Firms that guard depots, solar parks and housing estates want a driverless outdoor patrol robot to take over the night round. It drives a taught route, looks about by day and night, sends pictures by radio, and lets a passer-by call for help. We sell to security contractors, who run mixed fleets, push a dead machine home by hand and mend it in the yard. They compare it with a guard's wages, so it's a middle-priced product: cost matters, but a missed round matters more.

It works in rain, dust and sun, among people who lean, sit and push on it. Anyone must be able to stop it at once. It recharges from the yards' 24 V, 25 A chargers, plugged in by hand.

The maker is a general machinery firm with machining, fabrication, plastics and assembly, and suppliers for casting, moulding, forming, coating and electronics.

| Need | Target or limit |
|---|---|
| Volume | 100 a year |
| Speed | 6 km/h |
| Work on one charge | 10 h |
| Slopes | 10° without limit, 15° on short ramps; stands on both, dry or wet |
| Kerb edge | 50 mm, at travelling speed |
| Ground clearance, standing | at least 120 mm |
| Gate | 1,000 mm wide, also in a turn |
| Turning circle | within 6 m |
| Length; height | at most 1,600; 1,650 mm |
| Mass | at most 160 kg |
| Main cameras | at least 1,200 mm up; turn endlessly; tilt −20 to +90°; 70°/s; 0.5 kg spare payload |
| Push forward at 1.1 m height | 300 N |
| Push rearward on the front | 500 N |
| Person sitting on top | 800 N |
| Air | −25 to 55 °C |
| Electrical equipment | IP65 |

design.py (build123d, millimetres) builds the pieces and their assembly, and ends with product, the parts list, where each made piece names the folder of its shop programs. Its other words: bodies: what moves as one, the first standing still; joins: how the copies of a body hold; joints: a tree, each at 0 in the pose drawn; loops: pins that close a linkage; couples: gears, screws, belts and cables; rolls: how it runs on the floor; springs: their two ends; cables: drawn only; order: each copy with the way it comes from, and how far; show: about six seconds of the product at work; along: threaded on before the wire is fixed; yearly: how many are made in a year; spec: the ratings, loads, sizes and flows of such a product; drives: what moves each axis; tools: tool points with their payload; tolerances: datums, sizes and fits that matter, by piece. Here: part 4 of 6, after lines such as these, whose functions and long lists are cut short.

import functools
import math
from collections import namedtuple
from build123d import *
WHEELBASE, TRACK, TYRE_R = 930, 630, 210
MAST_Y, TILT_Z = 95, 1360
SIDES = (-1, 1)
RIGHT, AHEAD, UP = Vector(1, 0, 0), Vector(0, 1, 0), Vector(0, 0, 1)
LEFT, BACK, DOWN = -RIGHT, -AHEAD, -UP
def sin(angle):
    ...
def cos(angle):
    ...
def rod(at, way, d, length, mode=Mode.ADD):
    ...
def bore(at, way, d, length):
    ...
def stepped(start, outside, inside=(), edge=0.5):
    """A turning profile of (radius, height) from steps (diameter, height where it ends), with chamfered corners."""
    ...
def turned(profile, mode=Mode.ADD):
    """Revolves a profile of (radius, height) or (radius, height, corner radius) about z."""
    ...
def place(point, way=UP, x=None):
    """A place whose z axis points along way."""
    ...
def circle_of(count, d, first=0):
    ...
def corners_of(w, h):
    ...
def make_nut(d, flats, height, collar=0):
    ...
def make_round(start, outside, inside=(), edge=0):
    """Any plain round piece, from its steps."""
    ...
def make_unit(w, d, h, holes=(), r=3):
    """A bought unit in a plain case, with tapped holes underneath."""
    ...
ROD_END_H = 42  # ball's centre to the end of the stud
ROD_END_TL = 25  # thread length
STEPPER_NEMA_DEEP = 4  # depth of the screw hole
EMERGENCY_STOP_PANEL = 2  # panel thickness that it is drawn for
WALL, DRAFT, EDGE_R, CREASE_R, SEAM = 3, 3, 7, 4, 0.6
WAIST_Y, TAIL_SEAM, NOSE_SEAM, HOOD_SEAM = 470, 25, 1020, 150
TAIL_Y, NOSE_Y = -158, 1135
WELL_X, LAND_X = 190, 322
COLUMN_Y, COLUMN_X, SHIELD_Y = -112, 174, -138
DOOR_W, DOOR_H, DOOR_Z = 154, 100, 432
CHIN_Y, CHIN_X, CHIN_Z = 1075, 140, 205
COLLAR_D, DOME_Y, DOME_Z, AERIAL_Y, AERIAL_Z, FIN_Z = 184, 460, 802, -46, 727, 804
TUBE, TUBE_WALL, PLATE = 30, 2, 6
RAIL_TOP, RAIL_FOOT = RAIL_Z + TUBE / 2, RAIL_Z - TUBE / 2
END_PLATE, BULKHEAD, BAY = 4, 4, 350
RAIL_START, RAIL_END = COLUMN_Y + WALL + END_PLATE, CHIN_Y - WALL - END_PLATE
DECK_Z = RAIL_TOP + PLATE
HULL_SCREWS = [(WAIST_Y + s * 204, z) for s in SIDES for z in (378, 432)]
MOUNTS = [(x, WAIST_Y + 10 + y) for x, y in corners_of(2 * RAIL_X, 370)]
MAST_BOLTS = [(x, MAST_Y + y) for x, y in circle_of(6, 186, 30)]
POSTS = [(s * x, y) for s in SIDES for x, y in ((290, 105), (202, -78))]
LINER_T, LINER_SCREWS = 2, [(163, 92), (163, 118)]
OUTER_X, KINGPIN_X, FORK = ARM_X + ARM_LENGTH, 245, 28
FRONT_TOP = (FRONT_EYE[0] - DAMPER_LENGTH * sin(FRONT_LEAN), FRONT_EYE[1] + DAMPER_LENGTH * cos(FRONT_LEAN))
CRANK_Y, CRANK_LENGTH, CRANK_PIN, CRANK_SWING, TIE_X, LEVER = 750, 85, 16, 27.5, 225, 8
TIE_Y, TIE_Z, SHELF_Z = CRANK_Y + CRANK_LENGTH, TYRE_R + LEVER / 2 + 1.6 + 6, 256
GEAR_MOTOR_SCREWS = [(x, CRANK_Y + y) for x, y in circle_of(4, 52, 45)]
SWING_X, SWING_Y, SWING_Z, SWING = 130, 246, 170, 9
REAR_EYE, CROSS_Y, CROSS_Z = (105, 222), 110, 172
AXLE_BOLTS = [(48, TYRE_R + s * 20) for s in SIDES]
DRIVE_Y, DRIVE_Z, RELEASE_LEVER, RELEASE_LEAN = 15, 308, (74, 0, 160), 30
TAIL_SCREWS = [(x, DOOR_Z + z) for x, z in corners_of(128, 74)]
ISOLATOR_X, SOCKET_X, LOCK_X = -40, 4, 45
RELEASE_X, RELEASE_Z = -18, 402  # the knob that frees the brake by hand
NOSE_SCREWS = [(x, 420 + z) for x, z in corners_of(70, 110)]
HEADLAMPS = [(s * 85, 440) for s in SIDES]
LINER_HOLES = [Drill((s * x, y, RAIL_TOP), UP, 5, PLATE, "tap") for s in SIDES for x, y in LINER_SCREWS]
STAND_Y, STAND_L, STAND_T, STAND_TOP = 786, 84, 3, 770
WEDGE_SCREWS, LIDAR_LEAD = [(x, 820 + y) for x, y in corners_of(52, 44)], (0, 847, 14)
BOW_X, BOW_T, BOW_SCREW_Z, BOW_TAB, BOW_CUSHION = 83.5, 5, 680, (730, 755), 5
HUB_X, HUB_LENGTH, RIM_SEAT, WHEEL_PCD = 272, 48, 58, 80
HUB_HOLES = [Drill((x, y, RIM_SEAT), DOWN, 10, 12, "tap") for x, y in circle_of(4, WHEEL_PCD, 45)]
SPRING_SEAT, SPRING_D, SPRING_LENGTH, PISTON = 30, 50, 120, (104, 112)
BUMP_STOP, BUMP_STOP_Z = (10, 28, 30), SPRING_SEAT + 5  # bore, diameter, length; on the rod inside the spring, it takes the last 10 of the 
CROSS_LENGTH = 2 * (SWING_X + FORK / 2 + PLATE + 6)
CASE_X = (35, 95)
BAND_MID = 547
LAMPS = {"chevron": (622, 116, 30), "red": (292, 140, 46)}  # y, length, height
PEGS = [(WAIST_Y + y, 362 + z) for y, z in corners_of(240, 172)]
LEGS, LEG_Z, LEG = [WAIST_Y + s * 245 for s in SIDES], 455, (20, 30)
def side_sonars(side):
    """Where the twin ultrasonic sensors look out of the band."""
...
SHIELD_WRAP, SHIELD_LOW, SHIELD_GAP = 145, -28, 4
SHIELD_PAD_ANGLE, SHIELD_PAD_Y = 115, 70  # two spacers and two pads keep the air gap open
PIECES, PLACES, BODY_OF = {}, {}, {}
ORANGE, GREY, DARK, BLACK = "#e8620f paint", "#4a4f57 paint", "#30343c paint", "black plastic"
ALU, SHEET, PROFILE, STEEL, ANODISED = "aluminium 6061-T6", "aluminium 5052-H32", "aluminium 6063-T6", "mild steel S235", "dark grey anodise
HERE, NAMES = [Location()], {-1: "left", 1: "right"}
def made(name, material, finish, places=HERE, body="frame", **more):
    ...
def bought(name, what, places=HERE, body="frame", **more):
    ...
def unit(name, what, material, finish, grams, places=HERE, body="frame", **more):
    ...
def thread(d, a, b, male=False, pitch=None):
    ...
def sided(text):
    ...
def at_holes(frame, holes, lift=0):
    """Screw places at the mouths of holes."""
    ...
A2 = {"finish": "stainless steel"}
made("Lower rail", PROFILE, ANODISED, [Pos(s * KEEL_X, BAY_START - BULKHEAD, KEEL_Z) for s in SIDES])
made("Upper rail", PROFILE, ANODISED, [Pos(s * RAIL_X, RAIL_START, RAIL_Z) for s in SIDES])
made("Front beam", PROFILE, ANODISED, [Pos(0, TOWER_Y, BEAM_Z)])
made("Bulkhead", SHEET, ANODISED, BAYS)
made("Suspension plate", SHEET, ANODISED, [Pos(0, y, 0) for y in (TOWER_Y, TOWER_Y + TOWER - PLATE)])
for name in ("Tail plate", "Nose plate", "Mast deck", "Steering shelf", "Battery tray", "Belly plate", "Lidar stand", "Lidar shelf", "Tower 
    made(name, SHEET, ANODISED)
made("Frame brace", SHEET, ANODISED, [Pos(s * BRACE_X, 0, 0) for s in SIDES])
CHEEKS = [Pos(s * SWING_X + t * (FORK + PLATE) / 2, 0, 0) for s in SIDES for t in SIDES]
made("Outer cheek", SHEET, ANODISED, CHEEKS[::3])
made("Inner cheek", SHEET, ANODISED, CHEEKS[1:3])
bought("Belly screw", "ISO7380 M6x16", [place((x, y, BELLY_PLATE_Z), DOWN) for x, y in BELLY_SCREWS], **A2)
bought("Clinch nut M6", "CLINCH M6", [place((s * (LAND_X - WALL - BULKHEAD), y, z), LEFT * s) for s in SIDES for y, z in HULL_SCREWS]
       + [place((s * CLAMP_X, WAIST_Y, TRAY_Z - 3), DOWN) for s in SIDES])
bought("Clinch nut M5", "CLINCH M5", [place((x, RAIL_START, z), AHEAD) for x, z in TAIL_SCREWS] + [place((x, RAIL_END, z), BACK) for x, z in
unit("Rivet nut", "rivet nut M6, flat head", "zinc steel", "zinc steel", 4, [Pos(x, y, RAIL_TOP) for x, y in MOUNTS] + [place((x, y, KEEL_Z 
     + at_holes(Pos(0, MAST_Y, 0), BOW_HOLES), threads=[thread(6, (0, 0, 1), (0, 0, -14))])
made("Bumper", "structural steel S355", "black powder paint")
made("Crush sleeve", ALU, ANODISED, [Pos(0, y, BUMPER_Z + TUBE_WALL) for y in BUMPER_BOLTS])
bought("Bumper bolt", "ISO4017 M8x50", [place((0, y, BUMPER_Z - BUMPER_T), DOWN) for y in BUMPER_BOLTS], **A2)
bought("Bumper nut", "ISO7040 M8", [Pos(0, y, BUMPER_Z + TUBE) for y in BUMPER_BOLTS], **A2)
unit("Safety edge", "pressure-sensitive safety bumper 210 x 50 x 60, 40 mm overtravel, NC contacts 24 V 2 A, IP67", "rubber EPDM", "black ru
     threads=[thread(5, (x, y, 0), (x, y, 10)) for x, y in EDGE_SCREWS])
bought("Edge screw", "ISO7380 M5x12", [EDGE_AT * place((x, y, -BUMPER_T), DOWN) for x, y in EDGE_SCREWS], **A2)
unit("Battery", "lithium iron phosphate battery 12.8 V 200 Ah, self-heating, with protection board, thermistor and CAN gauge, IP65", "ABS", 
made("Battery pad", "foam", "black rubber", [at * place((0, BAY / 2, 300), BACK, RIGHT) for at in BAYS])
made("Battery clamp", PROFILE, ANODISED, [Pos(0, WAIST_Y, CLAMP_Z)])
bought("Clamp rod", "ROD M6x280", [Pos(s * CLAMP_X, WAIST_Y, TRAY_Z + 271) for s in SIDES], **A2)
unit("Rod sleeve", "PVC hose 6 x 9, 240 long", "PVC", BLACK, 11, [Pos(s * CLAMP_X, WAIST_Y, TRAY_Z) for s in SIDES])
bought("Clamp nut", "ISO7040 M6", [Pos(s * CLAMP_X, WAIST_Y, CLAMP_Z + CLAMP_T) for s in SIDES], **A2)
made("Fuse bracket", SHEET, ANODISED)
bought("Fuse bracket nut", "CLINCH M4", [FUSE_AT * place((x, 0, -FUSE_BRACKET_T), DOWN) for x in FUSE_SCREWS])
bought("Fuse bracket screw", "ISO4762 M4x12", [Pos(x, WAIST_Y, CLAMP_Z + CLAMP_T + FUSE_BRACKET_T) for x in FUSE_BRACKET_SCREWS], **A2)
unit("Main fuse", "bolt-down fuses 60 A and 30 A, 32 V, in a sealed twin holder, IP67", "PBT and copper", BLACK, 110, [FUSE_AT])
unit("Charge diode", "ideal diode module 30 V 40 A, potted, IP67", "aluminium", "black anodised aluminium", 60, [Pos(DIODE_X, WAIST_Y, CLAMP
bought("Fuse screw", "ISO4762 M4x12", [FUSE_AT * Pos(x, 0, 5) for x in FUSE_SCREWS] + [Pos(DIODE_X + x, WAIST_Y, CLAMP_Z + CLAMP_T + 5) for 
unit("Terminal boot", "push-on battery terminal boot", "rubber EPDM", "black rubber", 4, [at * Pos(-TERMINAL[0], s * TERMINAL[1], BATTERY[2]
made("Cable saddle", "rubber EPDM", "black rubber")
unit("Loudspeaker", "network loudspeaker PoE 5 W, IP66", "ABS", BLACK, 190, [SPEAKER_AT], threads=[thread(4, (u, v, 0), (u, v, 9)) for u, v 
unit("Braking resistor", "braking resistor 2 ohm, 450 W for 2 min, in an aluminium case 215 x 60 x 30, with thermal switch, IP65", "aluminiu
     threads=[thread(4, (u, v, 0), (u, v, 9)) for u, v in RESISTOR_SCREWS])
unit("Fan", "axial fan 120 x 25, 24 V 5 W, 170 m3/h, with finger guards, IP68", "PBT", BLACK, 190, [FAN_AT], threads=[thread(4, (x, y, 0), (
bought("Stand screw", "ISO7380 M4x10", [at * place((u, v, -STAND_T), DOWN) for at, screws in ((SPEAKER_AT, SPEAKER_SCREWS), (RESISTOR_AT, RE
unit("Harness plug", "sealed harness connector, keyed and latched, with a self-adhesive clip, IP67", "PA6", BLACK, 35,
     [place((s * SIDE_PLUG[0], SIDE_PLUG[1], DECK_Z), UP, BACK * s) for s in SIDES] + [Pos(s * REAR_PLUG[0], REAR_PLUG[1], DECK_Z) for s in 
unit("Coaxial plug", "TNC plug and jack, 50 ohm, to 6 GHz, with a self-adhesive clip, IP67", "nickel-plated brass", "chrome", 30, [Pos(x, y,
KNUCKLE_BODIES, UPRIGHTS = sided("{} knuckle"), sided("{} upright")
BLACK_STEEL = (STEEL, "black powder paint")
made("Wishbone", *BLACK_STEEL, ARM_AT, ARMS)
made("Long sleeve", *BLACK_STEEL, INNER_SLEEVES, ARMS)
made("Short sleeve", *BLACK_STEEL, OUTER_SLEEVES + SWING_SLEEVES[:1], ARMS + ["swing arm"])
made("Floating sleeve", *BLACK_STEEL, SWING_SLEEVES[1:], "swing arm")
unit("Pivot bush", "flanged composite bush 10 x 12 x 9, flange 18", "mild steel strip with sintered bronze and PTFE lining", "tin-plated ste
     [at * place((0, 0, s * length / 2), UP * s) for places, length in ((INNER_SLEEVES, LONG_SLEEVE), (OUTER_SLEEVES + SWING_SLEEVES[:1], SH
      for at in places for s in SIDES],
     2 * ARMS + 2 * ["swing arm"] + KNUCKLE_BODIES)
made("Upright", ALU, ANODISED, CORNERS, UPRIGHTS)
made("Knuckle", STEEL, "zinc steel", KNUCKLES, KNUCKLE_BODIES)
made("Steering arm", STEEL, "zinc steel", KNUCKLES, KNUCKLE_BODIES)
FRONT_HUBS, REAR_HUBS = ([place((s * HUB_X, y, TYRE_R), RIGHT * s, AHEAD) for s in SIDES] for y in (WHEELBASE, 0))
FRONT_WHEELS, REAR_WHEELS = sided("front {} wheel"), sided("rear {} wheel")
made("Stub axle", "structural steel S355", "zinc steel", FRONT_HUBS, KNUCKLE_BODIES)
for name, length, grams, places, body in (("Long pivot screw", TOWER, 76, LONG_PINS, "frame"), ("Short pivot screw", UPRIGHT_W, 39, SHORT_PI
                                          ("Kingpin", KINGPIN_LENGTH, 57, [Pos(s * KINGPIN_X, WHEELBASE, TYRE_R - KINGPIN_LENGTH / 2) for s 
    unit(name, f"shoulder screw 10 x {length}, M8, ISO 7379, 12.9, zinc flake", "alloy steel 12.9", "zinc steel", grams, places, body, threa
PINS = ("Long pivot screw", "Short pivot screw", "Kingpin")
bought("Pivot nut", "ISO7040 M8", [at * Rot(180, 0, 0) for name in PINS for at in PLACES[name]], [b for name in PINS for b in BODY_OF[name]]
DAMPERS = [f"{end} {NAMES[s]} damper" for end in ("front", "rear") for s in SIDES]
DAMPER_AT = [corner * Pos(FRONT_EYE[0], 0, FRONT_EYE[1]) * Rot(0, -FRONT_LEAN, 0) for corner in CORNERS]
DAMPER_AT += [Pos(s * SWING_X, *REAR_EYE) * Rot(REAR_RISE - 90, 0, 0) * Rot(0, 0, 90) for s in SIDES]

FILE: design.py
DAMPER, SEAT_Z = "coil-over hydraulic damper 190 x 42, 10 mm eyes, with bump stop 28 x 30, 70 Shore A", SPRING_SEAT + SPRING_LENGTH
unit("Damper body", DAMPER, "aluminium", "black anodised aluminium", 210, DAMPER_AT, DAMPERS, threads=[thread(36, (0, 0, SEAT_Z - 20), (0, 0, SEAT_Z + 10), True, 1.5)])
unit("Preload ring", "spring preload ring M36 x 1.5 for a coil-over damper", "aluminium", "black anodised aluminium", 24, [at * Pos(0, 0, SEAT_Z) for at in DAMPER_AT], DAMPERS,
     threads=[thread(36, (0, 0, 0), (0, 0, 8), pitch=1.5)])
unit("Damper rod", DAMPER, "steel", "chrome", 120, DAMPER_AT, [d + " rod" for d in DAMPERS])
unit("Bump stop", DAMPER, "rubber NR", "black rubber", 19, [at * Pos(0, 0, BUMP_STOP_Z) for at in DAMPER_AT], [d + " rod" for d in DAMPERS])
made("Front spring", "spring steel", "red powder paint", [at * Pos(0, 0, SPRING_SEAT) for at in DAMPER_AT[:2]], DAMPERS[:2])
made("Rear spring", "spring steel", "red powder paint", [at * Pos(0, 0, SPRING_SEAT) for at in DAMPER_AT[2:]], DAMPERS[2:])
made("Damper spacer", ALU, ANODISED, [place((s * FRONT_TOP[0], WHEELBASE + t * FORK / 2, FRONT_TOP[1]), AHEAD * t) for s in SIDES for t in SIDES])

made("Front hub", "aluminium 7075-T6", "black anodised aluminium", FRONT_HUBS, FRONT_WHEELS)
made("Hub spacer", "free-cutting steel 11SMnPb30", "zinc steel", [at * Pos(0, 0, 14) for at in FRONT_HUBS], KNUCKLE_BODIES)
HUB_BEARINGS = [at * Pos(0, 0, z) for at in FRONT_HUBS for z in (0, HUB_LENGTH - 14)]
HUB_BEARING = "sealed ball bearing 6204-2RS C3, 20 x 47 x 14"
unit("Hub bearing inner ring", HUB_BEARING, "bearing steel", "steel", 32, HUB_BEARINGS, KNUCKLE_BODIES)
unit("Hub bearing outer ring", HUB_BEARING, "bearing steel", "steel", 76, HUB_BEARINGS, FRONT_WHEELS)
made("Rear hub", "aluminium 7075-T6", "black anodised aluminium", REAR_HUBS, REAR_WHEELS)
HUBS, WHEELS = FRONT_HUBS + REAR_HUBS, FRONT_WHEELS + REAR_WHEELS
unit("Axle washer", "washer ISO 7092 M16, 28 x 2.5", "zinc steel", "zinc steel", 8, [at * Pos(0, 0, HUB_LENGTH) for at in HUBS], KNUCKLE_BODIES + REAR_WHEELS)
bought("Axle nut", "ISO7040 M16", [at * Pos(0, 0, HUB_LENGTH + 2.5) for at in HUBS], KNUCKLE_BODIES + REAR_WHEELS)
WHEEL, WHEEL_AT = "wheel with block-tread tyre 16 x 6.50-8 on a cast rim, 4 x 80", [at * Pos(0, 0, TRACK / 2 - HUB_X) for at in HUBS]
unit("Tyre", WHEEL, "rubber NR", "black rubber", 2700, WHEEL_AT, WHEELS)
unit("Rim", WHEEL, "aluminium A356", "polished aluminium", 1300, WHEEL_AT, WHEELS)

unit("Hub cap", "push-in wheel centre cap 54", "ABS", "chrome", 20, WHEEL_AT, WHEELS)
bought("Wheel bolt", "ISO4017 M10x20", [p for at in HUBS for p in at_holes(at, HUB_HOLES, 10)], WHEELS)

GEAR_MOTOR, GEAR_MOTOR_AT = "planetary gear motor 62 mm, 24 V 80 W, 100:1, 30 N m, with absolute encoder, IP65", [Pos(0, CRANK_Y, SHELF_Z)]
CRANK_Z = TYRE_R - LEVER / 2
unit("Steering motor", GEAR_MOTOR, "steel", "black paint", 2100, GEAR_MOTOR_AT, threads=[thread(5, (x, y, 0), (x, y, 10)) for x, y in circle_of(4, 52, 45)])
unit("Steering shaft", GEAR_MOTOR, "steel C45", "steel", 100, GEAR_MOTOR_AT, "steering crank", threads=[thread(5, (0, 0, CRANK_Z + 0.5 - SHELF_Z), (0, 0, CRANK_Z + 14 - SHELF_Z))])
bought("Steering motor screw", "ISO4762 M5x14", [place((x, y, SHELF_Z - PLATE), DOWN) for x, y in GEAR_MOTOR_SCREWS], **A2)
made("Steering crank", "aluminium 7075-T6", ANODISED, [Pos(0, CRANK_Y, CRANK_Z)], "steering crank")
unit("Crank washer", "large washer 5.3 x 20 x 2", "stainless steel 304", "stainless steel", 4, [place((0, CRANK_Y, CRANK_Z), DOWN)], "steering crank")
bought("Crank screw, thread lock", "ISO4762 M5x12", [place((0, CRANK_Y, CRANK_Z - 2), DOWN)], "steering crank", **A2)
TIES, BALL_BODIES = sided("{} tie rod"), ["steering crank", KNUCKLE_BODIES[0], "steering crank", KNUCKLE_BODIES[1]]
BALLS = [place((s * x, TIE_Y, TIE_Z), UP, RIGHT * s * t) for s in SIDES for x, t in ((CRANK_PIN, 1), (TIE_X, -1))]
ROD_END, ROD_END_AT = "rod end M8, male, right-hand, bore 8, 10 kN", [at * place((0, 0, 0), LEFT, BACK) for at in BALLS]
made("Tie rod", "free-cutting steel 11SMnPb30", "zinc steel", [place((s * (CRANK_PIN + TIE_X) / 2, TIE_Y, TIE_Z), RIGHT) for s in SIDES], TIES)
unit("Rod end", ROD_END, "zinc steel", "zinc steel", 21.7, ROD_END_AT, TIES, threads=[thread(8, (0, 0, -ROD_END_H), (0, 0, ROD_END_TL - ROD_END_H), True)])
unit("Rod end ball", ROD_END, "bearing steel", "chrome", 10.3, ROD_END_AT, BALL_BODIES)
bought("Jam nut", "ISO4035 M8", [at * place((26, 0, 0), LEFT) for at in BALLS], TIES)
bought("Ball washer", "ISO7089 M8", [at * Pos(0, 0, -7.6) for at in BALLS], BALL_BODIES)
bought("Ball screw", "ISO4762 M8x35", [at * Pos(0, 0, 6) for at in BALLS], BALL_BODIES)
bought("Ball nut", "ISO7040 M8", [at * place((0, 0, CRANK_Z - TIE_Z), DOWN) for at in BALLS], BALL_BODIES)

made("Trailing arm", *BLACK_STEEL, [Pos(s * SWING_X, 0, 0) for s in SIDES], "swing arm")
made("Cross tube", *BLACK_STEEL, [place((-CROSS_LENGTH / 2, CROSS_Y, CROSS_Z), UP, BACK)], "swing arm")
made("Damper lug", *BLACK_STEEL, CHEEKS, "swing arm")
AXLE = "transaxle 67 N m with 39:1 gearbox and differential, DC motor 24 V 600 W 3000 rpm, spring brake 6 N m with hand release, and encoder, IP65"
DRIVE_AT, FLANGE_X = [place((CASE_X[0], DRIVE_Y, DRIVE_Z), LEFT, (0, -sin(RELEASE_LEAN), cos(RELEASE_LEAN)))], SWING_X + PLATE / 2
unit("Transaxle case", AXLE, "aluminium A380", "aluminium", 4600, HERE, "swing arm")
unit("Drive motor", AXLE, "steel", "black paint", 4700, DRIVE_AT, "swing arm")
unit("Drive brake", AXLE, "steel", "zinc steel", 700, DRIVE_AT, "swing arm")
unit("Drive encoder", AXLE, "aluminium", BLACK, 80, DRIVE_AT, "swing arm")
unit("Half shaft", AXLE, "steel C45", "steel", 750, REAR_HUBS, REAR_WHEELS, threads=[thread(16, (0, 0, HUB_LENGTH), (0, 0, HUB_LENGTH + 27), True)])
bought("Axle bolt", "ISO4017 M10x30", [place((s * (FLANGE_X + 10), y, z), RIGHT * s) for s in SIDES for y, z in AXLE_BOLTS], "swing arm")
bought("Axle bolt nut", "ISO7040 M10", [place((s * (FLANGE_X - PLATE), y, z), LEFT * s) for s in SIDES for y, z in AXLE_BOLTS], "swing arm")

BOX_AT = Pos(0, BOX_Y, BOX_Z)
unit("Rubber mount", "rubber buffer mount 20 x 20 M6, stud and tapped hole", "rubber NR and zinc steel", "black rubber", 20, [Pos(x, y, RAIL_TOP + 1) for x, y in MOUNTS],
     threads=[thread(6, (0, 0, 0), (0, 0, -14), True), thread(6, (0, 0, 20), (0, 0, 12))])
made("Electronics box", SHEET, "aluminium", [BOX_AT])
made("Box corner", PROFILE, "aluminium", [BOX_AT * Pos(x, y, 0) for x, y in corners_of(BOX_W - BOX_CORNER, BOX_L - BOX_CORNER)])
made("Box rim", SHEET, "aluminium", [BOX_AT * Pos(0, 0, BOX_H - RIM_T)])


def sealed_screw(name, what, d, seats, body="frame"):
    """A screw through the wall of a dry room, with its sealing washer."""
    bought(f"{name} screw, thread lock", what, [at * Pos(0, 0, 1) for at in seats], body, **A2)
    unit(f"{name} washer", {4: "bonded seal M4, 4.5 x 7 x 1", 6: "bonded seal M6, 6.7 x 11 x 1"}[d], "stainless steel 304, with a nitrile lip", "stainless steel", d * d / 100, seats, body)


sealed_screw("Mount", "ISO4762 M6x10", 6, [Pos(x, y, FLOOR_Z) for x, y in MOUNTS])
bought("Clinch nut M4", "CLINCH M4", [BOX_AT * place((x, y, BOX_H - RIM_T), DOWN) for x, y in LID_SCREWS])
made("Box gasket", "foam", "black rubber", [BOX_AT * Pos(0, 0, BOX_H)])
unit("Lid spacer", "aluminium spacer 4.3 x 8 x 2", "aluminium", "aluminium", 0.2, [BOX_AT * Pos(x, y, BOX_H) for x, y in LID_SCREWS])
made("Box lid", SHEET, "aluminium", [BOX_AT * Pos(0, 0, BOX_H + LID_GAP)])
bought("Lid screw", "ISO4762 M4x12", [BOX_AT * Pos(x, y, BOX_H + LID_GAP + LID_T) for x, y in LID_SCREWS], **A2)
GLAND_AT = [BOX_AT * place((x, s * BOX_L / 2, GLAND_Z), AHEAD * s) for x, s in GLANDS]
unit("Cable gland", "cable gland M25 x 1.5 with slit multi-hole seal for made-up leads, nylon, IP68", "PA6", BLACK, 16, GLAND_AT, threads=[thread(25, (0, 0, 0), (0, 0, -10), True, 1.5)])
unit("Gland nut", "locknut M25 x 1.5, nylon", "PA6", BLACK, 4, [at * place((0, 0, -BOX_T), DOWN) for at in GLAND_AT], threads=[thread(25, (0, 0, 0), (0, 0, 6), pitch=1.5)])
BOX_VENT = BOX_AT * place((BOX_W / 2, VENT_Y, GLAND_Z), RIGHT)
unit("Box vent", "membrane vent M12 x 1.5, IP68", "PA6", BLACK, 3, [BOX_VENT], threads=[thread(12, (0, 0, 0), (0, 0, -10), True, 1.5)])
unit("Vent nut", "locknut M12 x 1.5, nylon", "PA6", BLACK, 1, [BOX_VENT * place((0, 0, -BOX_T), DOWN)], threads=[thread(12, (0, 0, 0), (0, 0, 5), pitch=1.5)])
unit("Deck pillar", "hexagon standoff M4 x 60, tapped both ends", "aluminium", "aluminium", 8, [BOX_AT * Pos(x, y, BOX_T) for x, y in PILLARS],
     threads=[thread(4, (0, 0, 0), (0, 0, 10)), thread(4, (0, 0, SHELF_H), (0, 0, SHELF_H - 10))])
made("Electronics deck", SHEET, "aluminium", [Pos(0, BOX_Y, UPPER_Z - BOX_T)])
for name, what, finish, grams in (
        ("Drive controller", "DC motor controller 24 V 70 A with CAN, encoder input, key-fed precharge, forward-enable input, reverse output and brake chopper", "aluminium", 600),
        ("Contactor", "DC contactor 100 A with auxiliary contact, coil 24 V 4 W", BLACK, 220),
        ("Fuse block", "electronic fuse block, self-resetting, 6 ways on two feeds, with negative bus, 100 A", BLACK, 130),
        ("Converter", "DC/DC converter 24 V to 12 V 150 W with enable input", "aluminium", 380),
        ("Steering driver", "DC servo driver 24 V 10 A with CAN", "blue anodised aluminium", 150),
        ("Radio router", "4G and WLAN router 12 V 6 W with 12-port switch and 60 W PoE booster, -40 to 75 C", "black paint", 380),
        ("Inertial unit", "inertial measurement unit with GNSS receiver 12 V 1 W", "orange anodised aluminium", 50)):
    spot = {**FLOOR_UNITS, **UPPER_UNITS}[name]
    unit(name, what, "aluminium", finish, grams, [Pos(spot[0], BOX_Y + spot[1], FLOOR_Z if name in FLOOR_UNITS else UPPER_Z)], threads=[thread(4, (x, y, 0), (x, y, 9)) for x, y in unit_holes(spot)])
# The box sheds about 70 W. The fan draws air in at the hood's grilles and blows it along the heat sink on the lid, which takes the computers' 40 W through two films
# of heat paste at 0.25 K/W; the other 30 W leave by 0.38 m2 of wall in the same draught. At 55 C the computers' cases stay under 70 C.
for name, x in COMPUTERS.items():
    unit(name, f"conduction-cooled embedded {name.lower()} 12 V 20 W, -40 to 85 C, flanged cold plate with heat paste", "aluminium", "aluminium", 930, [BOX_AT * Pos(x, SINK_Y, BOX_H + LID_GAP)])
STUD_AT = [PLACES[name][0] * place((x, y, LID_T), DOWN) for name in COMPUTERS for x, y in COMPUTER_STUDS]
bought("Computer stud", "STUD M4x14", STUD_AT, **A2)
bought("Computer nut", "ISO10511 M4", [at * Pos(0, 0, LID_T + COLD_PLATE[1]) for at in STUD_AT], **A2)
SINK_AT = BOX_AT * Pos(0, SINK_Y, BOX_H + LID_GAP + LID_T)
unit("Heat sink", "extruded heat sink 180 x 190 x 42, with heat paste", "aluminium 6063-T6", "black anodised aluminium", 1500, [SINK_AT], threads=[thread(4, (x, y, 0), (x, y, 9)) for x, y in SINK_SCREWS])
sealed_screw("Sink", "ISO7380 M4x10", 4, [SINK_AT * place((x, y, -LID_T), DOWN) for x, y in SINK_SCREWS])
sealed_screw("Floor", "ISO7380 M4x8", 4, [BOX_AT * place((x, y, 0), DOWN) for x, y in unit_screws(FLOOR_UNITS) + PILLARS])
bought("Unit screw, thread lock", "ISO7380 M4x8", [place((x, BOX_Y + y, UPPER_Z - BOX_T), DOWN) for x, y in unit_screws(UPPER_UNITS)], **A2)
bought("Pillar screw, thread lock", "ISO7380 M4x8", [Pos(x, BOX_Y + y, UPPER_Z) for x, y in PILLARS], **A2)
BOARD_FOOT = Pos(BOARD_AT[0], BOX_Y + BOARD_AT[1], UPPER_Z - BOX_T)
bought("Board standoff", "STANDOFF M3x8", [BOARD_FOOT * Pos(x, y, 0) for x, y in BOARD_HOLES])
made("Vehicle board", "FR4", "green", [BOARD_FOOT * Pos(0, 0, BOARD_LIFT)])
bought("Board screw", "ISO4762 M3x8", [BOARD_FOOT * Pos(x, y, BOARD_LIFT + 1.6) for x, y in BOARD_HOLES], **A2)

for name in ("Right hull side", "Left hull side", "Tail", "Nose"):
    made(name, "ABS", GREY)
for name in ("Hood", "Rear deck"):
    made(name, "ABS", ORANGE)
for name in ("Right well liner", "Left well liner"):
    made(name, SHEET, "black powder paint")
bought("Liner screw", "ISO7380 M5x8", at_holes(Location(), LINER_HOLES, LINER_T), **A2)
SPONGE = ("rubber EPDM", "black rubber")
for name, z in (("Side ledge", LEDGE_Z), ("Hood landing", LANDING_Z)):
    made(name, "ABS", BLACK, [Pos(0, 0, 2 * z + LEDGE_T) * Rot(0, 180, 0), Location()])
for name in ("Tail ledge", "Nose ledge", "Deck landing"):
    made(name, "ABS", BLACK)
unit("Hood seal", "self-adhesive hollow EPDM sponge strip 10 x 8, 2.4 m", *SPONGE, 60)
unit("Deck seal", "self-adhesive hollow EPDM sponge strip 10 x 8, 1.1 m", *SPONGE, 27)
unit("Seam tape", "self-adhesive EPDM sponge tape 30 x 3, 1.1 m", *SPONGE, 45)
FLANKS = [Pos(0, 0, BAND_MID) * Rot(0, a, 0) * Pos(0, 0, -BAND_MID) for a in (180, 0)]
for name in ("Tail tongue", "Nose tongue"):
    made(name, "PA12", BLACK, FLANKS)
PANELS = [Pos(0, 2 * WAIST_Y, 0) * Rot(0, 0, 180), Location()]
made("Side panel", "ABS", ORANGE, PANELS)
PEG_TURN = Pos(0, WAIST_Y, PEGS[3][1]) * Rot(180, 0, 0) * Pos(0, -WAIST_Y, -PEGS[3][1])
made("Panel peg", "PA12", BLACK, [at * Pos(0, 0, z - PEGS[3][1]) * (PEG_TURN if y < WAIST_Y else Location()) for at in PANELS for y, z in PEGS])
unit("Peg grommet", "side-cover grommet for a 12 mm hole and an 8 mm peg", "rubber EPDM", "black rubber", 1, [place((s * LAND_X, y, z), RIGHT * s) for s in SIDES for y, z in PEGS])


def shell_screw(name, d, length, seats, standard="ISO7380"):
    """A screw that bears on plastic, with its large washer."""
    thick = {5: 1.2, 6: 1.6}[d]
    bought(f"{name} screw", f"{standard} M{d}x{length}", [at * Pos(0, 0, thick) for at in seats], **A2)
    unit(f"{name} washer", f"large washer ISO 7093 M{d}, {3 * d} x {thick}", "stainless steel 304", "stainless steel", d - 3, seats)


shell_screw("Hull", 6, 16, [place((s * LAND_X, y, z), RIGHT * s) for s in SIDES for y, z in HULL_SCREWS])
shell_screw("Tail", 5, 12, [place((x, COLUMN_Y, z), BACK) for x, z in TAIL_SCREWS])
shell_screw("Nose", 5, 12, [place((x, CHIN_Y, z), AHEAD) for x, z in NOSE_SCREWS])
made("Chevron lens", "resin", "#2f6bff plastic", FLANKS)
made("Red lens", "resin", "#5a1418 plastic", FLANKS)
unit("Lamp module", "sealed LED module 12 V 1.5 W, 80 x 16", "PC", "white plastic", 10, [at * place((332, y, BAND_MID), LEFT, AHEAD) for at in FLANKS for y, _, _ in LAMPS.values()])
unit("Ultrasonic sensor", "twin-head ultrasonic range sensor 12 V, 60 degree beam, RS-485, IP67", "ABS", BLACK, 25, side_sonars(-1) + side_sonars(1) + [TAIL_SONAR] + NOSE_SONARS)
made("Sonar pod", "PA12", GREY, PODS)
DISPLAY_AT = [place((0, TAIL_Y, DISPLAY_Z), BACK, RIGHT)]
unit("Display bezel", "status display 12 V 1 W, panel mount, IP65", "ABS", BLACK, 140, DISPLAY_AT)
unit("Display glass", "cover glass 66 x 42 x 1", "glass", "#5c6b52 plastic", 15, DISPLAY_AT)
made("Service door", "PA12", GREY, HERE, "service door")
made("Door hinge", "PA12", GREY)
unit("Hinge pin", "stainless steel rod 3 x 86", "stainless steel 304", "stainless steel", 4.8, [Pos(HINGE_X, HINGE_Y, DOOR_Z - HINGE_PIN[1] / 2)])
LOCK, LOCK_AT = "key-operated quarter-turn cam lock 16 mm with detent, IP65", place((LOCK_X, SHIELD_Y, DOOR_Z), BACK, RIGHT)
unit("Door lock", LOCK, "stainless steel 304", "chrome", 28, [LOCK_AT], "service door")
unit("Lock cam", LOCK, "stainless steel 304", "chrome", 15, [LOCK_AT], "door lock")

SEALED_STOP = "emergency stop button 22 mm, 36 mm head, twist release, 2 NC, with a latched plug at its sealed back, IP67"
SEALED_STOP_STEPS = (-STOP_BACK, [(21.5, -14), (22, 0), (30, 11), (22, 15), (36, 30)])
MAST_STOPS = [place((s * (MAST_D / 2 + STOP_SEAT_T), MAST_Y, MAST_STOP_Z), RIGHT * s, UP) for s in SIDES]

# panel parts: z = 0 lies on the panel's face; name: (what, finish, grams, thread, wall, steps from the barrel's end outward, places)
PANEL_PARTS = {
    "Power button": ("push button 12 mm, stainless, 24 V 2 A, IP67", "stainless steel", 8, 12, WALL, (-22, [(12, 0), (15, 2), (9, 3)]), [place((BAND_PORT_X, TAIL_Y, DISPLAY_Z), BACK)]),
    "Microphone": ("panel microphone 12 mm, IP67", BLACK, 8, 12, WALL, (-22, [(12, 0), (16, 1.5)]), [place((-BAND_PORT_X, TAIL_Y, DISPLAY_Z), BACK)]),
    "Isolator switch": ("battery isolator switch 24 V 100 A, 22 mm, IP67", "red plastic", 80, 22, END_PLATE, (-44, [(21.5, -14), (22, 0), (32, 8), (18, 22)]), [place((ISOLATOR_X, RAIL_START - END_PLATE, DOOR_Z), BACK)]),
    "Charging socket": ("charging socket 24 V 25 A with interlock contact and cap, 22 mm, IP67", BLACK, 40, 22, END_PLATE, (-32, [(21.5, -14), (22, 0), (30, 4), (26, 16)]), [place((SOCKET_X, RAIL_START - END_PLATE, DOOR_Z), BACK)]),
    "Brake release": ("twist-lock pull knob 12 mm with sealed Bowden cable, 20 mm stroke", "#d8d84a plastic", 20, 12, END_PLATE, (-26, [(8, -14), (12, 0), (16, 3), (6, 13), (20, 21)]),
                      [place((RELEASE_X, RAIL_START - END_PLATE, RELEASE_Z), BACK)]),
    "Headlamp": ("LED headlamp 24 V 5 W, 22 mm stud, IP67", "white plastic", 70, 22, WALL, (-20, [(22, 0), (48, 14), (42, 17)]), [place((x, CHIN_Y, z), AHEAD) for x, z in HEADLAMPS]),
    "Call button": ("SOS call button 22 mm, 36 mm head, 1 NO, IP65", "#d8d84a plastic", 35, 22, WALL + 3, (-36, [(21, -16), (22, 0), (29, 20), (36, 30)]), [PROW_AT * Pos(0, CALL_V, 3)]),
    "Intercom camera": ("intercom camera PoE 3 W with audio in and out, 12 mm stud, IP67", "grey plastic", 25, 12, WALL + 4, (-22, [(12, 0), (24, 10), (14, 14)]), [PROW_AT * Pos(0, INTERCOM_V, 4)]),
    "Intercom speaker": ("panel loudspeaker 8 ohm 1 W, 12 mm stud, IP67", BLACK, 12, 12, WALL + 4, (-22, [(12, 0), (24, 6)]), [PROW_AT * Pos(-TALK_U, INTERCOM_V, 4)]),
    "Mast stop button": (SEALED_STOP, "red plastic", 45, 22, STOP_STACK, SEALED_STOP_STEPS, MAST_STOPS),
    "Hood stop button": (SEALED_STOP, "red plastic", 45, 22, WALL + 0.1, SEALED_STOP_STEPS, [HOOD_STOP])}
PANEL_PITCH = {12: 1, 22: 1.5}
for name, (what, finish, grams, d, wall, steps, places) in PANEL_PARTS.items():
    unit(name, what, "PA6", finish, grams, places, threads=[thread(d, (0, 0, 0), (0, 0, -14), True, PANEL_PITCH[d])])
PANEL_NUT = {}
for d in PANEL_PITCH:
    seats = [(name, at * place((0, 0, -p[4]), DOWN)) for name, p in PANEL_PARTS.items() if p[3] == d for at in p[6]]
    unit(f"Panel nut M{d}", f"panel nut M{d} x {PANEL_PITCH[d]}", "PA6", BLACK, 2, [at for _, at in seats], threads=[thread(d, (0, 0, 0), (0, 0, 4), pitch=PANEL_PITCH[d])])
    for k, (name, _) in enumerate(seats):
        PANEL_NUT.setdefault(name, []).append(f"Panel nut M{d}-{k + 1}")
STOP, STOP_AT = "emergency stop button 22 mm, 30 mm head, twist release, 2 NC, IP67", place((0, COLUMN_Y - RISER_H, STOP_Z), BACK, RIGHT)
made("Stop riser", "PA12", BLACK, [STOP_AT * Pos(0, 0, -RISER_H)])
unit("Stop button", STOP, "PA6", BLACK, 14, [STOP_AT], threads=[thread(22, (0, 0, -13), (0, 0, -0.5), True, 1.5)])
unit("Stop button head", STOP, "PA6", "red plastic", 9, [STOP_AT])
unit("Stop button nut", STOP, "PA6", "grey plastic", 4, [STOP_AT * Pos(0, 0, EMERGENCY_STOP_PANEL - WALL)], threads=[thread(22, (0, 0, -8), (0, 0, -2), pitch=1.5)])
unit("Stop button contacts", STOP, "PA6", "grey plastic", 28, [STOP_AT])
BOOT_AT = STOP_AT * Pos(0, 0, -RISER_H - WALL - 0.5)
unit("Stop boot", "push-on rear boot 46 mm with lead nipple, IP67", "rubber EPDM", "black rubber", 16, [BOOT_AT])
made("Call bezel", "PA12", "black paint", [PROW_AT])

LEG_AT = [place((s * (LAND_X - WALL - LEG[0] / 2), y, 0), UP, RIGHT * s) for s in SIDES for y in LEGS]
made("Hood leg", "ABS", BLACK, LEG_AT)
made("Deck post", "ABS", BLACK, [Pos(x, y, 0) for x, y in POSTS])
bought("Insert", "INSERT M6x10", [p for at in LEG_AT for p in at_holes(at, LEG_HOLES)] + [place((x, y, DECK_Z), DOWN) for x, y in POSTS])
shell_screw("Hood", 6, 16, [p for at in LEG_AT for p in at_holes(at, LEG_HOLES, WALL)])
bought("Deck screw", "ISO7380 M6x16", [place((x, y, RAIL_TOP), DOWN) for x, y in POSTS], **A2)
made("Right hood insert", "PA12", "black paint")
made("Left hood insert", "PA12", "black paint")
made("Fin", "PA12", ORANGE)
made("Fin cover", SHEET, ORANGE, [FIN_BACK.location])
bought("Fin cover screw", "TAPPING 2.9x9.5", [FIN_BACK.location * Pos(x, y, 1) for x, y in FIN_COVER_SCREWS], **A2)
bought("Fin screw", "TAPPING 4.2x13", [place((x, y, FIN_Z - WALL), DOWN) for x, y in FIN_SCREWS], **A2)
made("Lidar wedge", "PA12", BLACK)
bought("Wedge screw", "TAPPING 4.2x19", [place((x, y, STAND_TOP), DOWN) for x, y in WEDGE_SCREWS], **A2)
unit("Lidar grommet", "slit grommet for a 14 mm hole, a 6 mm plate and a 6 mm lead", "rubber EPDM", "black rubber", 2, [place((*LIDAR_LEAD[:2], STAND_TOP), DOWN)])
made("Hood cushion", "foam", "black rubber", [Pos(0, WEDGE_Y, WEDGE_TOP)])
unit("Lidar", "16-line lidar PoE 8 W, 103 x 72, IP67", "aluminium", "#101a3a plastic", 830, [LIDAR_AT], threads=[thread(6, (0, 0, 0), (0, 0, 9))])
shell_screw("Lidar", 6, 16, [LIDAR_AT * place((0, 0, -8), DOWN)], "ISO4762")
STUD = [thread(STUD_D, (0, 0, 0), (0, 0, -22), True, STUD_PITCH)]
unit("Satellite antenna", "GNSS dome antenna 155 mm", "ASA", "white plastic", 380, [Pos(0, DOME_Y, DOME_Z + DOME_GAP)], threads=STUD)
unit("Dome gasket", "flat gasket 130 x 154 x 2", "rubber EPDM", "black rubber", 12, [Pos(0, DOME_Y, DOME_Z)])
unit("Radio antenna", "two-port 4G and WLAN omnidirectional antenna 80 x 290", "ASA", "white plastic", 330, [Pos(0, AERIAL_Y, AERIAL_Z)])
unit("Antenna base", "two-port 4G and WLAN omnidirectional antenna 80 x 290", "aluminium", DARK, 130, [Pos(0, AERIAL_Y, AERIAL_Z)], threads=STUD)
ANTENNA_SEATS = [place((0, y, z - WALL), DOWN) for y, z in ((DOME_Y, DOME_Z), (AERIAL_Y, AERIAL_Z))]
unit("Antenna washer", "large washer ISO 7093 M16, 50 x 3", "stainless steel 304", "stainless steel", 41, ANTENNA_SEATS[:1])
made("Antenna plate", SHEET, "aluminium", [Pos(0, AERIAL_Y, AERIAL_Z - WALL - ANTENNA_T)])
unit("Antenna nut", "jam nut 5/8-11 UNC", "stainless steel 304", "stainless steel", 22, [at * Pos(0, 0, 3) for at in ANTENNA_SEATS], threads=[thread(STUD_D, (0, 0, 0), (0, 0, 9.5), pitch=STUD_PITCH)])

MAST = Pos(0, MAST_Y, 0)
made("Mast", PROFILE, DARK, [MAST])
made("Mast foot", SHEET, DARK, [MAST])
made("Mast cap", ALU, DARK, [MAST])
made("Stop seat", "PA12", BLACK, MAST_STOPS)
made("Stop backing", "PA12", BLACK, MAST_STOPS)
made("Cable clip", "PA12", BLACK, [MAST * Rot(0, 0, CLIP_ANGLE) * Pos(0, 0, z) for z in CLIP_Z])
bought("Clip screw", "TAPPING 4.2x13", at_holes(MAST, MAST_HOLES[1:]), **A2)
unit("Mast grommet", "rubber edge sleeve for a 48 mm hole", "rubber EPDM", "black rubber", 4, at_holes(MAST, MAST_HOLES[:1], 2))
bought("Mast bolt", "ISO4762 M8x25", [Pos(x, y, DECK_Z + FOOT_T) for x, y in MAST_BOLTS], **A2)
bought("Mast nut", "ISO7040 M8", [place((x, y, RAIL_TOP), DOWN) for x, y in MAST_BOLTS], **A2)
made("Hood bow", SHEET, ANODISED, [Pos(s * BOW_X, 0, 0) for s in SIDES])
unit("Bow cushion", "EPDM sponge edge channel 9 x 10 for 5 mm plate, 0.57 m", *SPONGE, 18, PLACES["Hood bow"])
bought("Bow washer", "ISO7089 M6", at_holes(MAST, BOW_HOLES, 1 + BOW_T), **A2)
bought("Bow screw", "ISO4017 M6x20", at_holes(MAST, BOW_HOLES, 2.6 + BOW_T), **A2)
made("Mast collar", "ABS", ORANGE, [MAST])

bought("Collar screw", "ISO4026 M6x12", at_holes(MAST, COLLAR_HOLES), **A2)
unit("Collar seal", "rubber sealing ring for a 160 mm tube", "rubber EPDM", "black rubber", 26, [MAST * Pos(0, 0, COLLAR_Z[1])])
made("Camera ring", ALU, DARK, [MAST])
made("Ring flange", ALU, DARK, [MAST])
made("Ring gusset", ALU, DARK, [MAST * Rot(0, 0, 45 + 90 * k) for k in range(4)])
bought("Ring screw", "ISO4762 M6x20", [MAST * Pos(x, y, RING_Z + RING_FOOT) for x, y in RING_SCREWS], **A2)
PORT_AT = at_holes(MAST, RING_HOLES[:PORTS], -1.8)
unit("Port camera", "camera module 1280 x 720, 100 degrees, PoE 1.5 W, with 12 V lamp output and latched sockets at its back, IP67", "aluminium", "black glass", 40, PORT_AT[::2] + [place((0, NOSE_Y + 3, BAND_MID), AHEAD)])
unit("Port lamp", "infrared LED lamp 12 V 1 W, IP67", "aluminium", "light grey plastic", 30, PORT_AT[1::2])

made("Pan floor", ALU, DARK, [MAST])
bought("Head washer", "ISO7089 M8", [MAST * Pos(x, y, PAN_FLOOR) for x, y in FLANGE_BOLTS], **A2)
bought("Head bolt", "ISO4762 M8x30", [at * Pos(0, 0, 1.6) for at in PLACES["Head washer"]], **A2)
made("Pan tube", ALU, DARK, [MAST])
made("Pan deck", ALU, DARK, [MAST])
bought("Tie screw", "ISO4762 M5x70", [MAST * place((x, y, PAN_FOOT), DOWN) for x, y in TIE_SCREWS], **A2)
made("Pan spindle", "stainless steel 303", "stainless steel", [MAST], "head")
made("Turntable", ALU, ANODISED, [MAST], "head")
CAPS = [place((0, MAST_Y, TILT_Z), RIGHT * s, AHEAD * s) for s in SIDES]
HEAD_BEARINGS = [MAST * Pos(0, 0, z) for z in (PAN_FLOOR - BEARING_W, UPPER_BEARING)] + [at * Pos(0, 0, CAP_IN) for at in CAPS]
bought("Head bearing inner ring", "BEARING 6805", HEAD_BEARINGS, ["head", "cameras"])
bought("Head bearing outer ring", "BEARING 6805", HEAD_BEARINGS, ["frame", "head"])
unit("Wave spring", "bearing preload wave spring for a 37 mm bore, 3.8 high when free, 100 N at 2", "spring steel", "blackened steel", 1, [at * Pos(0, 0, BEARING_W) for at in HEAD_BEARINGS[1::2]], ["frame", "head"])
unit("Bearing shim", "shim ring 32 x 36.6 x 2", "steel", "steel", 3.9, [HEAD_BEARINGS[2] * Pos(0, 0, BEARING_W)], "head")
unit("Lip seal", "shaft seal 25 x 40 x 7, NBR", "rubber NBR", "black rubber", 7, [MAST * Pos(0, 0, PAN_TOP - SEAL_W)] + [at * Pos(0, 0, CAP_OUT - SEAL_W) for at in CAPS], ["frame", "head", "head"])
EPDM = {"material": "rubber EPDM"}
bought("Foot O-ring", "ORING 159x1.5", [MAST * Pos(0, 0, PAN_FLOOR - GROOVE_DEEP - SEAL_GAP / 2)], **EPDM)
bought("Deck O-ring", "ORING 155x1.5", [MAST * Pos(0, 0, DECK_SEAL[1])], **EPDM)
bought("Neck O-ring", "ORING 144x1.5", [MAST * Pos(0, 0, TABLE_SEAL[1])], "head", **EPDM)
bought("Cap O-ring", "ORING 81x1.5", [at * Pos(0, 0, CAP_SEAL[1]) for at in CAPS], "head", **EPDM)
bought("Shaft O-ring", "ORING 19x1.5", [MAST * Pos(0, 0, SPINDLE_SEAL[1])] + [TILT_STAGE * Pos(0, 0, z) for _, z in SHAFT_SEALS], ["head", "cameras", "cameras"], **EPDM)
unit("Floor grommet", "slit sealing insert for a 14 mm hole and three cables", "rubber EPDM", "black rubber", 2, [MAST * Pos(*PAN_CABLE, PAN_FOOT)])
SLIP_RING = "capsule slip ring 22 mm, 24 ways of 2 A with two Ethernet channels"
unit("Slip ring", SLIP_RING, "PC", BLACK, 30, [MAST * Pos(0, 0, PAN_FOOT)])
unit("Slip ring rotor", SLIP_RING, "PC", BLACK, 8, [MAST * Pos(0, 0, PAN_FOOT)], "head")
bought("Slip ring screw", "ISO4762 M3x6", at_holes(MAST, SLIP_HOLES, 2.5), **A2)
unit("Rotor sleeve", "rubber cable sleeve 9 x 12.4 x 29 with a 14.4 collar, 70 Shore A", "rubber EPDM", "black rubber", 2.5, [MAST * Pos(0, 0, PAN_FOOT)], "head")
SOCKET_AT, HYBRID = MAST * Pos(*HEAD_SOCKET, PAN_FOOT), "keyed M23 hybrid {}, 4 ways of 7 A and two shielded Ethernet inserts, IP67"
unit("Head socket", HYBRID.format("socket on a foot"), "zinc", "chrome", 55, [SOCKET_AT], threads=[thread(23, (0, 12, -SOCKET_DROP), (0, 20, -SOCKET_DROP), True, 1)])
unit("Head plug", HYBRID.format("cable plug"), "zinc", "chrome", 70, [SOCKET_AT * place((0, 12, -SOCKET_DROP), AHEAD)], threads=[thread(23, (0, 0, 0), (0, 0, 10), pitch=1)])
bought("Socket screw", "ISO4762 M3x8", at_holes(MAST, SOCKET_HOLES, 3), **A2)
HEAD_BOARD_FOOT = MAST * Pos(*HEAD_BOARD_AT, PAN_FLOOR)
made("Pan-tilt board", "FR4", "green", [HEAD_BOARD_FOOT * Pos(0, 0, 4)])
unit("Board spacer", "spacer sleeve 3.2 x 6 x 4, nylon", "PA6", "white plastic", 0.1, [HEAD_BOARD_FOOT * Pos(x, y, 0) for x, y in HEAD_BOARD_HOLES])
bought("Head board screw", "ISO4762 M3x12", [HEAD_BOARD_FOOT * Pos(x, y, 5.6) for x, y in HEAD_BOARD_HOLES], **A2)

STAGES, FIXED, TURNING, WORMS = [PAN_STAGE, TILT_STAGE], ["frame", "head"], ["head", "cameras"], ["pan worm", "tilt worm"]
WORM_AT = [at * place((CENTRES, 0, 0), AHEAD, RIGHT) for at in STAGES]
STEPPER, STEPPER_AT = "NEMA stepper motor 14, 35 x 34, D shaft 5, 0.18 N m", [at * Pos(0, 0, MOTOR_Y) * Rot(0, 0, -90) for at in WORM_AT]
made("Worm bracket", ALU, ANODISED, STAGES, FIXED)
made("Worm wheel", "phosphor bronze", "bronze", STAGES, TURNING)
made("Clutch hub", "stainless steel 303", "stainless steel", STAGES, TURNING, threads=[thread(CLUTCH_THREAD, (0, 0, CLUTCH_TOP), (0, 0, CLUTCH_TOP - CLUTCH_THREAD_L), True)])
made("Clutch washer", "stainless steel 304", "stainless steel", [at * Pos(0, 0, FACE / 2) for at in STAGES], TURNING)
unit("Clutch spring", "disc spring for slip hubs 45 x 35.2 x 1, 2 high when free, 950 N at 1.4", "spring steel", "blackened steel", 4.8, [at * Pos(0, 0, DISC_Z) for at in STAGES], TURNING)
made("Clutch nut", "free-cutting steel 11SMnPb30", "blackened steel", [at * Pos(0, 0, DISC_Z + DISC_H) for at in STAGES], TURNING, threads=[thread(CLUTCH_THREAD, (0, 0, 0), (0, 0, CLUTCH_NUT_H))])
made("Worm", "steel C45", "steel", WORM_AT, WORMS)
unit("Stepper motor", STEPPER, "die-cast aluminium", "aluminium", 32.2, STEPPER_AT, FIXED, threads=[thread(3, (x, y, 0), (x, y, -STEPPER_NEMA_DEEP)) for x, y in NEMA])
unit("Stepper stator", STEPPER, "laminated steel", "black paint", 134, STEPPER_AT, FIXED)
unit("Stepper leads", STEPPER, "copper wire in pvc", "red plastic", 0.19, STEPPER_AT, FIXED, flexible=True)
unit("Stepper shaft", STEPPER, "stainless steel 303", "ground steel", 3.8, STEPPER_AT, WORMS)
bought("Stepper screw", "ISO7380 M3x8", [at * Pos(x, y, MOTOR_WALL) for at in STEPPER_AT for x, y in NEMA], FIXED, **A2)
bought("Worm screw", "ISO4026 M3x6", [p for at in WORM_AT for p in at_holes(at, WORM_HOLES)], WORMS)
bought("Worm bearing inner ring", "BEARING 625", [at * Pos(0, 0, END_Y) for at in WORM_AT], WORMS)
bought("Worm bearing outer ring", "BEARING 625", [at * Pos(0, 0, END_Y) for at in WORM_AT], FIXED)
bought("Wheel set screw", "ISO4026 M5x6", [p for at in STAGES for p in at_holes(at, CLUTCH_HOLES[:1], -1)], TURNING)
unit("Home switch", "Hall-effect home switch 5 V", "PC", BLACK, 2, [at * Pos(*SENSOR_AT, STAGE_BASE + STAGE_T) for at in STAGES], FIXED)
bought("Home magnet", "MAGNET 4x3", [p for at in STAGES for p in at_holes(at, CLUTCH_HOLES[1:], -3)], TURNING)
PINNED = [(at * Pos(0, 0, STAGE_BASE - 6), *map(Vector, STAGE_DOWELS)) for at in STAGES] + [(MAST * Pos(0, 0, TABLE_TOP - 6), *map(Vector, POST_DOWELS))]
bought("Dowel", "ISO2338 4x10", [at * Pos(first) for at, first, _ in PINNED], ["frame", "head", "head"])
unit("Diamond pin", "diamond locating pin 4 x 10, hardened and ground, shank p6", "steel", "steel", 0.8, [at * place(second, UP, second - first) for at, first, second in PINNED], ["frame", "head", "head"])
bought("Home switch screw", "ISO4762 M3x6", [at * Pos(*SENSOR_AT, STAGE_BASE + STAGE_T + 3) for at in STAGES], FIXED, **A2)
bought("Pan bracket screw", "ISO4762 M4x20", [PAN_STAGE * place((x, y, STAGE_BASE - FLOOR_T), DOWN) for x, y in STAGE_SCREWS], **A2)
bought("Tilt bracket screw", "ISO4762 M4x25", [TILT_STAGE * place((x, y, STAGE_BASE - POST_T), DOWN) for x, y in STAGE_SCREWS], "head", **A2)
made("Tilt post", ALU, "aluminium", [MAST], "head")
bought("Post screw", "ISO4762 M5x20", [MAST * Pos(x, y, TABLE_TOP + POST_FOOT) for x, y in POST_SCREWS], "head", **A2)
bought("Turntable set screw", "ISO4026 M5x10", at_holes(MAST, TABLE_HOLES[4:5]), "head")
made("Head body", "aluminium A356", DARK, [MAST], "head")
bought("Neck screw", "ISO10642 M4x12", at_holes(MAST, NECK_HOLES), "head", finish="blackened stainless steel")
made("Tilt cap", ALU, DARK, CAPS, "head")
bought("Cap screw", "ISO10642 M4x12", [p for at in CAPS for p in at_holes(at, CAP_HOLES)], "head", **A2)
made("Tilt shaft", "stainless steel 303", "stainless steel", [TILT_STAGE], "cameras")
unit("Shaft bush", "cable bush 12 x 13.5 x 4, nylon", "PA6", "white plastic", 0.1, at_holes(TILT_STAGE, TILT_HOLES, -2), "cameras")
CAMERA_HUBS = [place((0, MAST_Y, TILT_Z), RIGHT * s, AHEAD) for s in SIDES]
HOUSINGS = [Pos(s * HOUSING_X, MAST_Y, TILT_Z) * Rot(0, 0, 90 - 90 * s) for s in SIDES]
FACING = [Pos(s * HOUSING_X, MAST_Y, TILT_Z) for s in SIDES]
made("Camera hub", ALU, DARK, CAMERA_HUBS, "cameras")
bought("Hub O-ring", "ORING 33x1.5", [at * Pos(0, 0, HUB_SEAL[1]) for at in CAMERA_HUBS], "cameras", **EPDM)
bought("Hub screw", "ISO10642 M4x8", [p for at in CAMERA_HUBS for p in at_holes(at, CAMERA_HUB_HOLES[:2])], "cameras", **A2)
bought("Hub set screw", "ISO4026 M5x8", [p for at in CAMERA_HUBS for p in at_holes(at, CAMERA_HUB_HOLES[2:3])], "cameras")

bought("Stop pin", "ISO2338 4x8", [at * place((PIN_AT[0], s * PIN_AT[1], HOUSING_IN - 0.2), DOWN) for s, at in zip(SIDES, CAMERA_HUBS)], "cameras")
made("Camera housing", PROFILE, DARK, HOUSINGS, "cameras")
unit("Head vent", "membrane vent M6, IP67", "PA6", BLACK, 1, at_holes(MAST, [PAN_VENT]) + [p for at in HOUSINGS for p in at_holes(at, [HOUSING_VENT])], ["frame", "cameras", "cameras"],
     threads=[thread(6, (0, 0, 0), (0, 0, -3.5), True)])
made("Sunshield", SHEET, DARK, HOUSINGS, "cameras")
unit("Shield spacer", "spacer sleeve 3.2 x 8 x 4, black nylon", "PA6", BLACK, 0.2, [p for at in HOUSINGS for p in at_holes(at, HOUSING_HOLES[-2:])], "cameras")
bought("Shield pad", "FOOT 10x4", [at * Pos(0, s * SHIELD_PAD_Y, ARCH_Z) * Rot(0, -SHIELD_PAD_ANGLE, 0) * place((HOUSING_W / 2, 0, 0), LEFT) for at in HOUSINGS for s in SIDES], "cameras")
bought("Sunshield screw, thread lock", "ISO7380 M3x10", [p for at in HOUSINGS for p in at_holes(at, HOUSING_HOLES[-2:], SHIELD_GAP + 1)], "cameras", **A2)
FRONTS, BACKS = ([at * place((0, s * (HOUSING_L / 2 + END_GAP), 0), AHEAD * s, LEFT * s) for at in FACING] for s in (1, -1))
made("Housing gasket", "rubber EPDM", "black rubber", [at * Pos(0, 0, -END_GAP) for at in FRONTS + BACKS], "cameras")
made("Housing front", SHEET, DARK, FRONTS, "cameras")
made("Housing back", SHEET, DARK, BACKS, "cameras")
bought("Housing screw", "ISO10642 M3x10", [p for at in FRONTS + BACKS for p in at_holes(at, END_PLATE_HOLES)], "cameras", finish="blackened stainless steel")
unit("Zoom window", "optical glass window 56 x 3", "glass", "clear", 18, FRONTS[:1], "cameras")
unit("Thermal window", "germanium window 56 x 3", "germanium", "#26282e plastic", 39, FRONTS[1:], "cameras")
CAMERA_THREADS = [thread(4, (x, y, HOUSING_LOW + HOUSING_WALL), (x, y, HOUSING_LOW + HOUSING_WALL + 9)) for x, y in CAMERA_SCREWS]
unit("Zoom camera", "block camera 1080p, 30 x zoom, PoE 5 W, -30 to 70 C", "aluminium", BLACK, 380, FACING[:1], "cameras", threads=CAMERA_THREADS)
unit("Thermal camera", "thermal camera 640 x 480, 19 mm lens, PoE 3 W, -40 to 80 C", "aluminium", BLACK, 300, FACING[1:], "cameras", threads=CAMERA_THREADS)
sealed_screw("Camera", "ISO7380 M4x10", 4, [at * place((x, y, HOUSING_LOW), DOWN) for at in FACING for x, y in CAMERA_SCREWS], "cameras")


def make_lidar():
    with BuildPart() as p:
        turned(stepped(0, [(LIDAR_D, 18), (LIDAR_D - 2, 56), (LIDAR_D, LIDAR_H)], [(6, 9), (0, LIDAR_H)], 1))
        for x, y in LIDAR_PEGS:
            bore((x, y, 0), UP, 4, 5)
    return p.part


def make_panel_part(name):
    return make_round(*PANEL_PARTS[name][5], edge=1)


def make_cable_gland():
    with BuildPart() as p:
        add(make_nut(19, 30, 7))
        turned(stepped(-10, [(25, 1), (28, 26)], [(19, 26)], 1))
    return p.part


def make_deck_pillar():
    with BuildPart() as p:
        add(make_nut(4, 8, SHELF_H))
        rod((0, 0, 10), UP, 5, SHELF_H - 20)
    return p.part


def make_box_unit(name):
    spot = {**FLOOR_UNITS, **UPPER_UNITS}[name]
    return make_unit(*spot[2:], unit_holes(spot))


def copies(name, shape):
    return [at * shape for at in PLACES[name]]


# ---------------------------------------------------------------- joins and order of assembly
def each(name, *numbers):
    return [f"{name}-{k}" for k in numbers or range(1, len(PLACES[name]) + 1)]


def on(name, body):
    return [f"{name}-{k + 1}" for k, b in enumerate(BODY_OF[name]) if b == body]


def place_of(copy):
    name, _, number = copy.rpartition("-")
    return PLACES[name][int(number) - 1]


def xyz(v):
    return [round(c, 4) + 0 for c in v]


def put(what, way=None, travel=60, **more):
    what = [c for w in ([what] if isinstance(what, str) else what) for c in (each(w) if w in PLACES else [w])]
    return [{"put": what, **({"from": xyz(Vector(way).normalized()), "travel": travel} if way else {}), **more}]


def singly(what, travel=25):
    return [step for copy in each(what) for step in fit([copy], travel)]


def fit(what, travel=25, sign=1):
    """Screws, nuts and bushes come in along their own axes."""
    ways = {}
    for copy in each(what) if isinstance(what, str) else what:
        ways.setdefault(tuple(xyz(place_of(copy).z_axis.direction * sign)), []).append(copy)
    return [step for way, group in ways.items() for step in put(group, way, travel)]


def aside(name, steps, way=None, travel=60, **more):
    return [{"group": name, "steps": steps}, *put("@" + name, way, travel, **more)]


def pairs(a, b, how):
    """Joins each of a to its share of b."""
    a, b = (each(v) if isinstance(v, str) else v for v in (a, b))
    n = max(len(a), len(b))
    return [[a[k * len(a) // n], b[k * len(b) // n], how] for k in range(n)]


def every(a, b, how):
    return [[i, j, how] for i in (each(a) if isinstance(a, str) else a) for j in (each(b) if isinstance(b, str) else b)]


def pin(name, k, first, *then, path=None):
    nut = f"Pivot nut-{first + k}"
    steps = put(each(name, k), path=path) if path else fit(each(name, k), 125 if name == PINS[0] else 85)
    return steps + put(nut, path=[xyz(place_of(nut).z_axis.direction * 15), *then])


SONARS, HULL_SIDES = each("Ultrasonic sensor"), ["Left hull side-1", "Right hull side-1"]
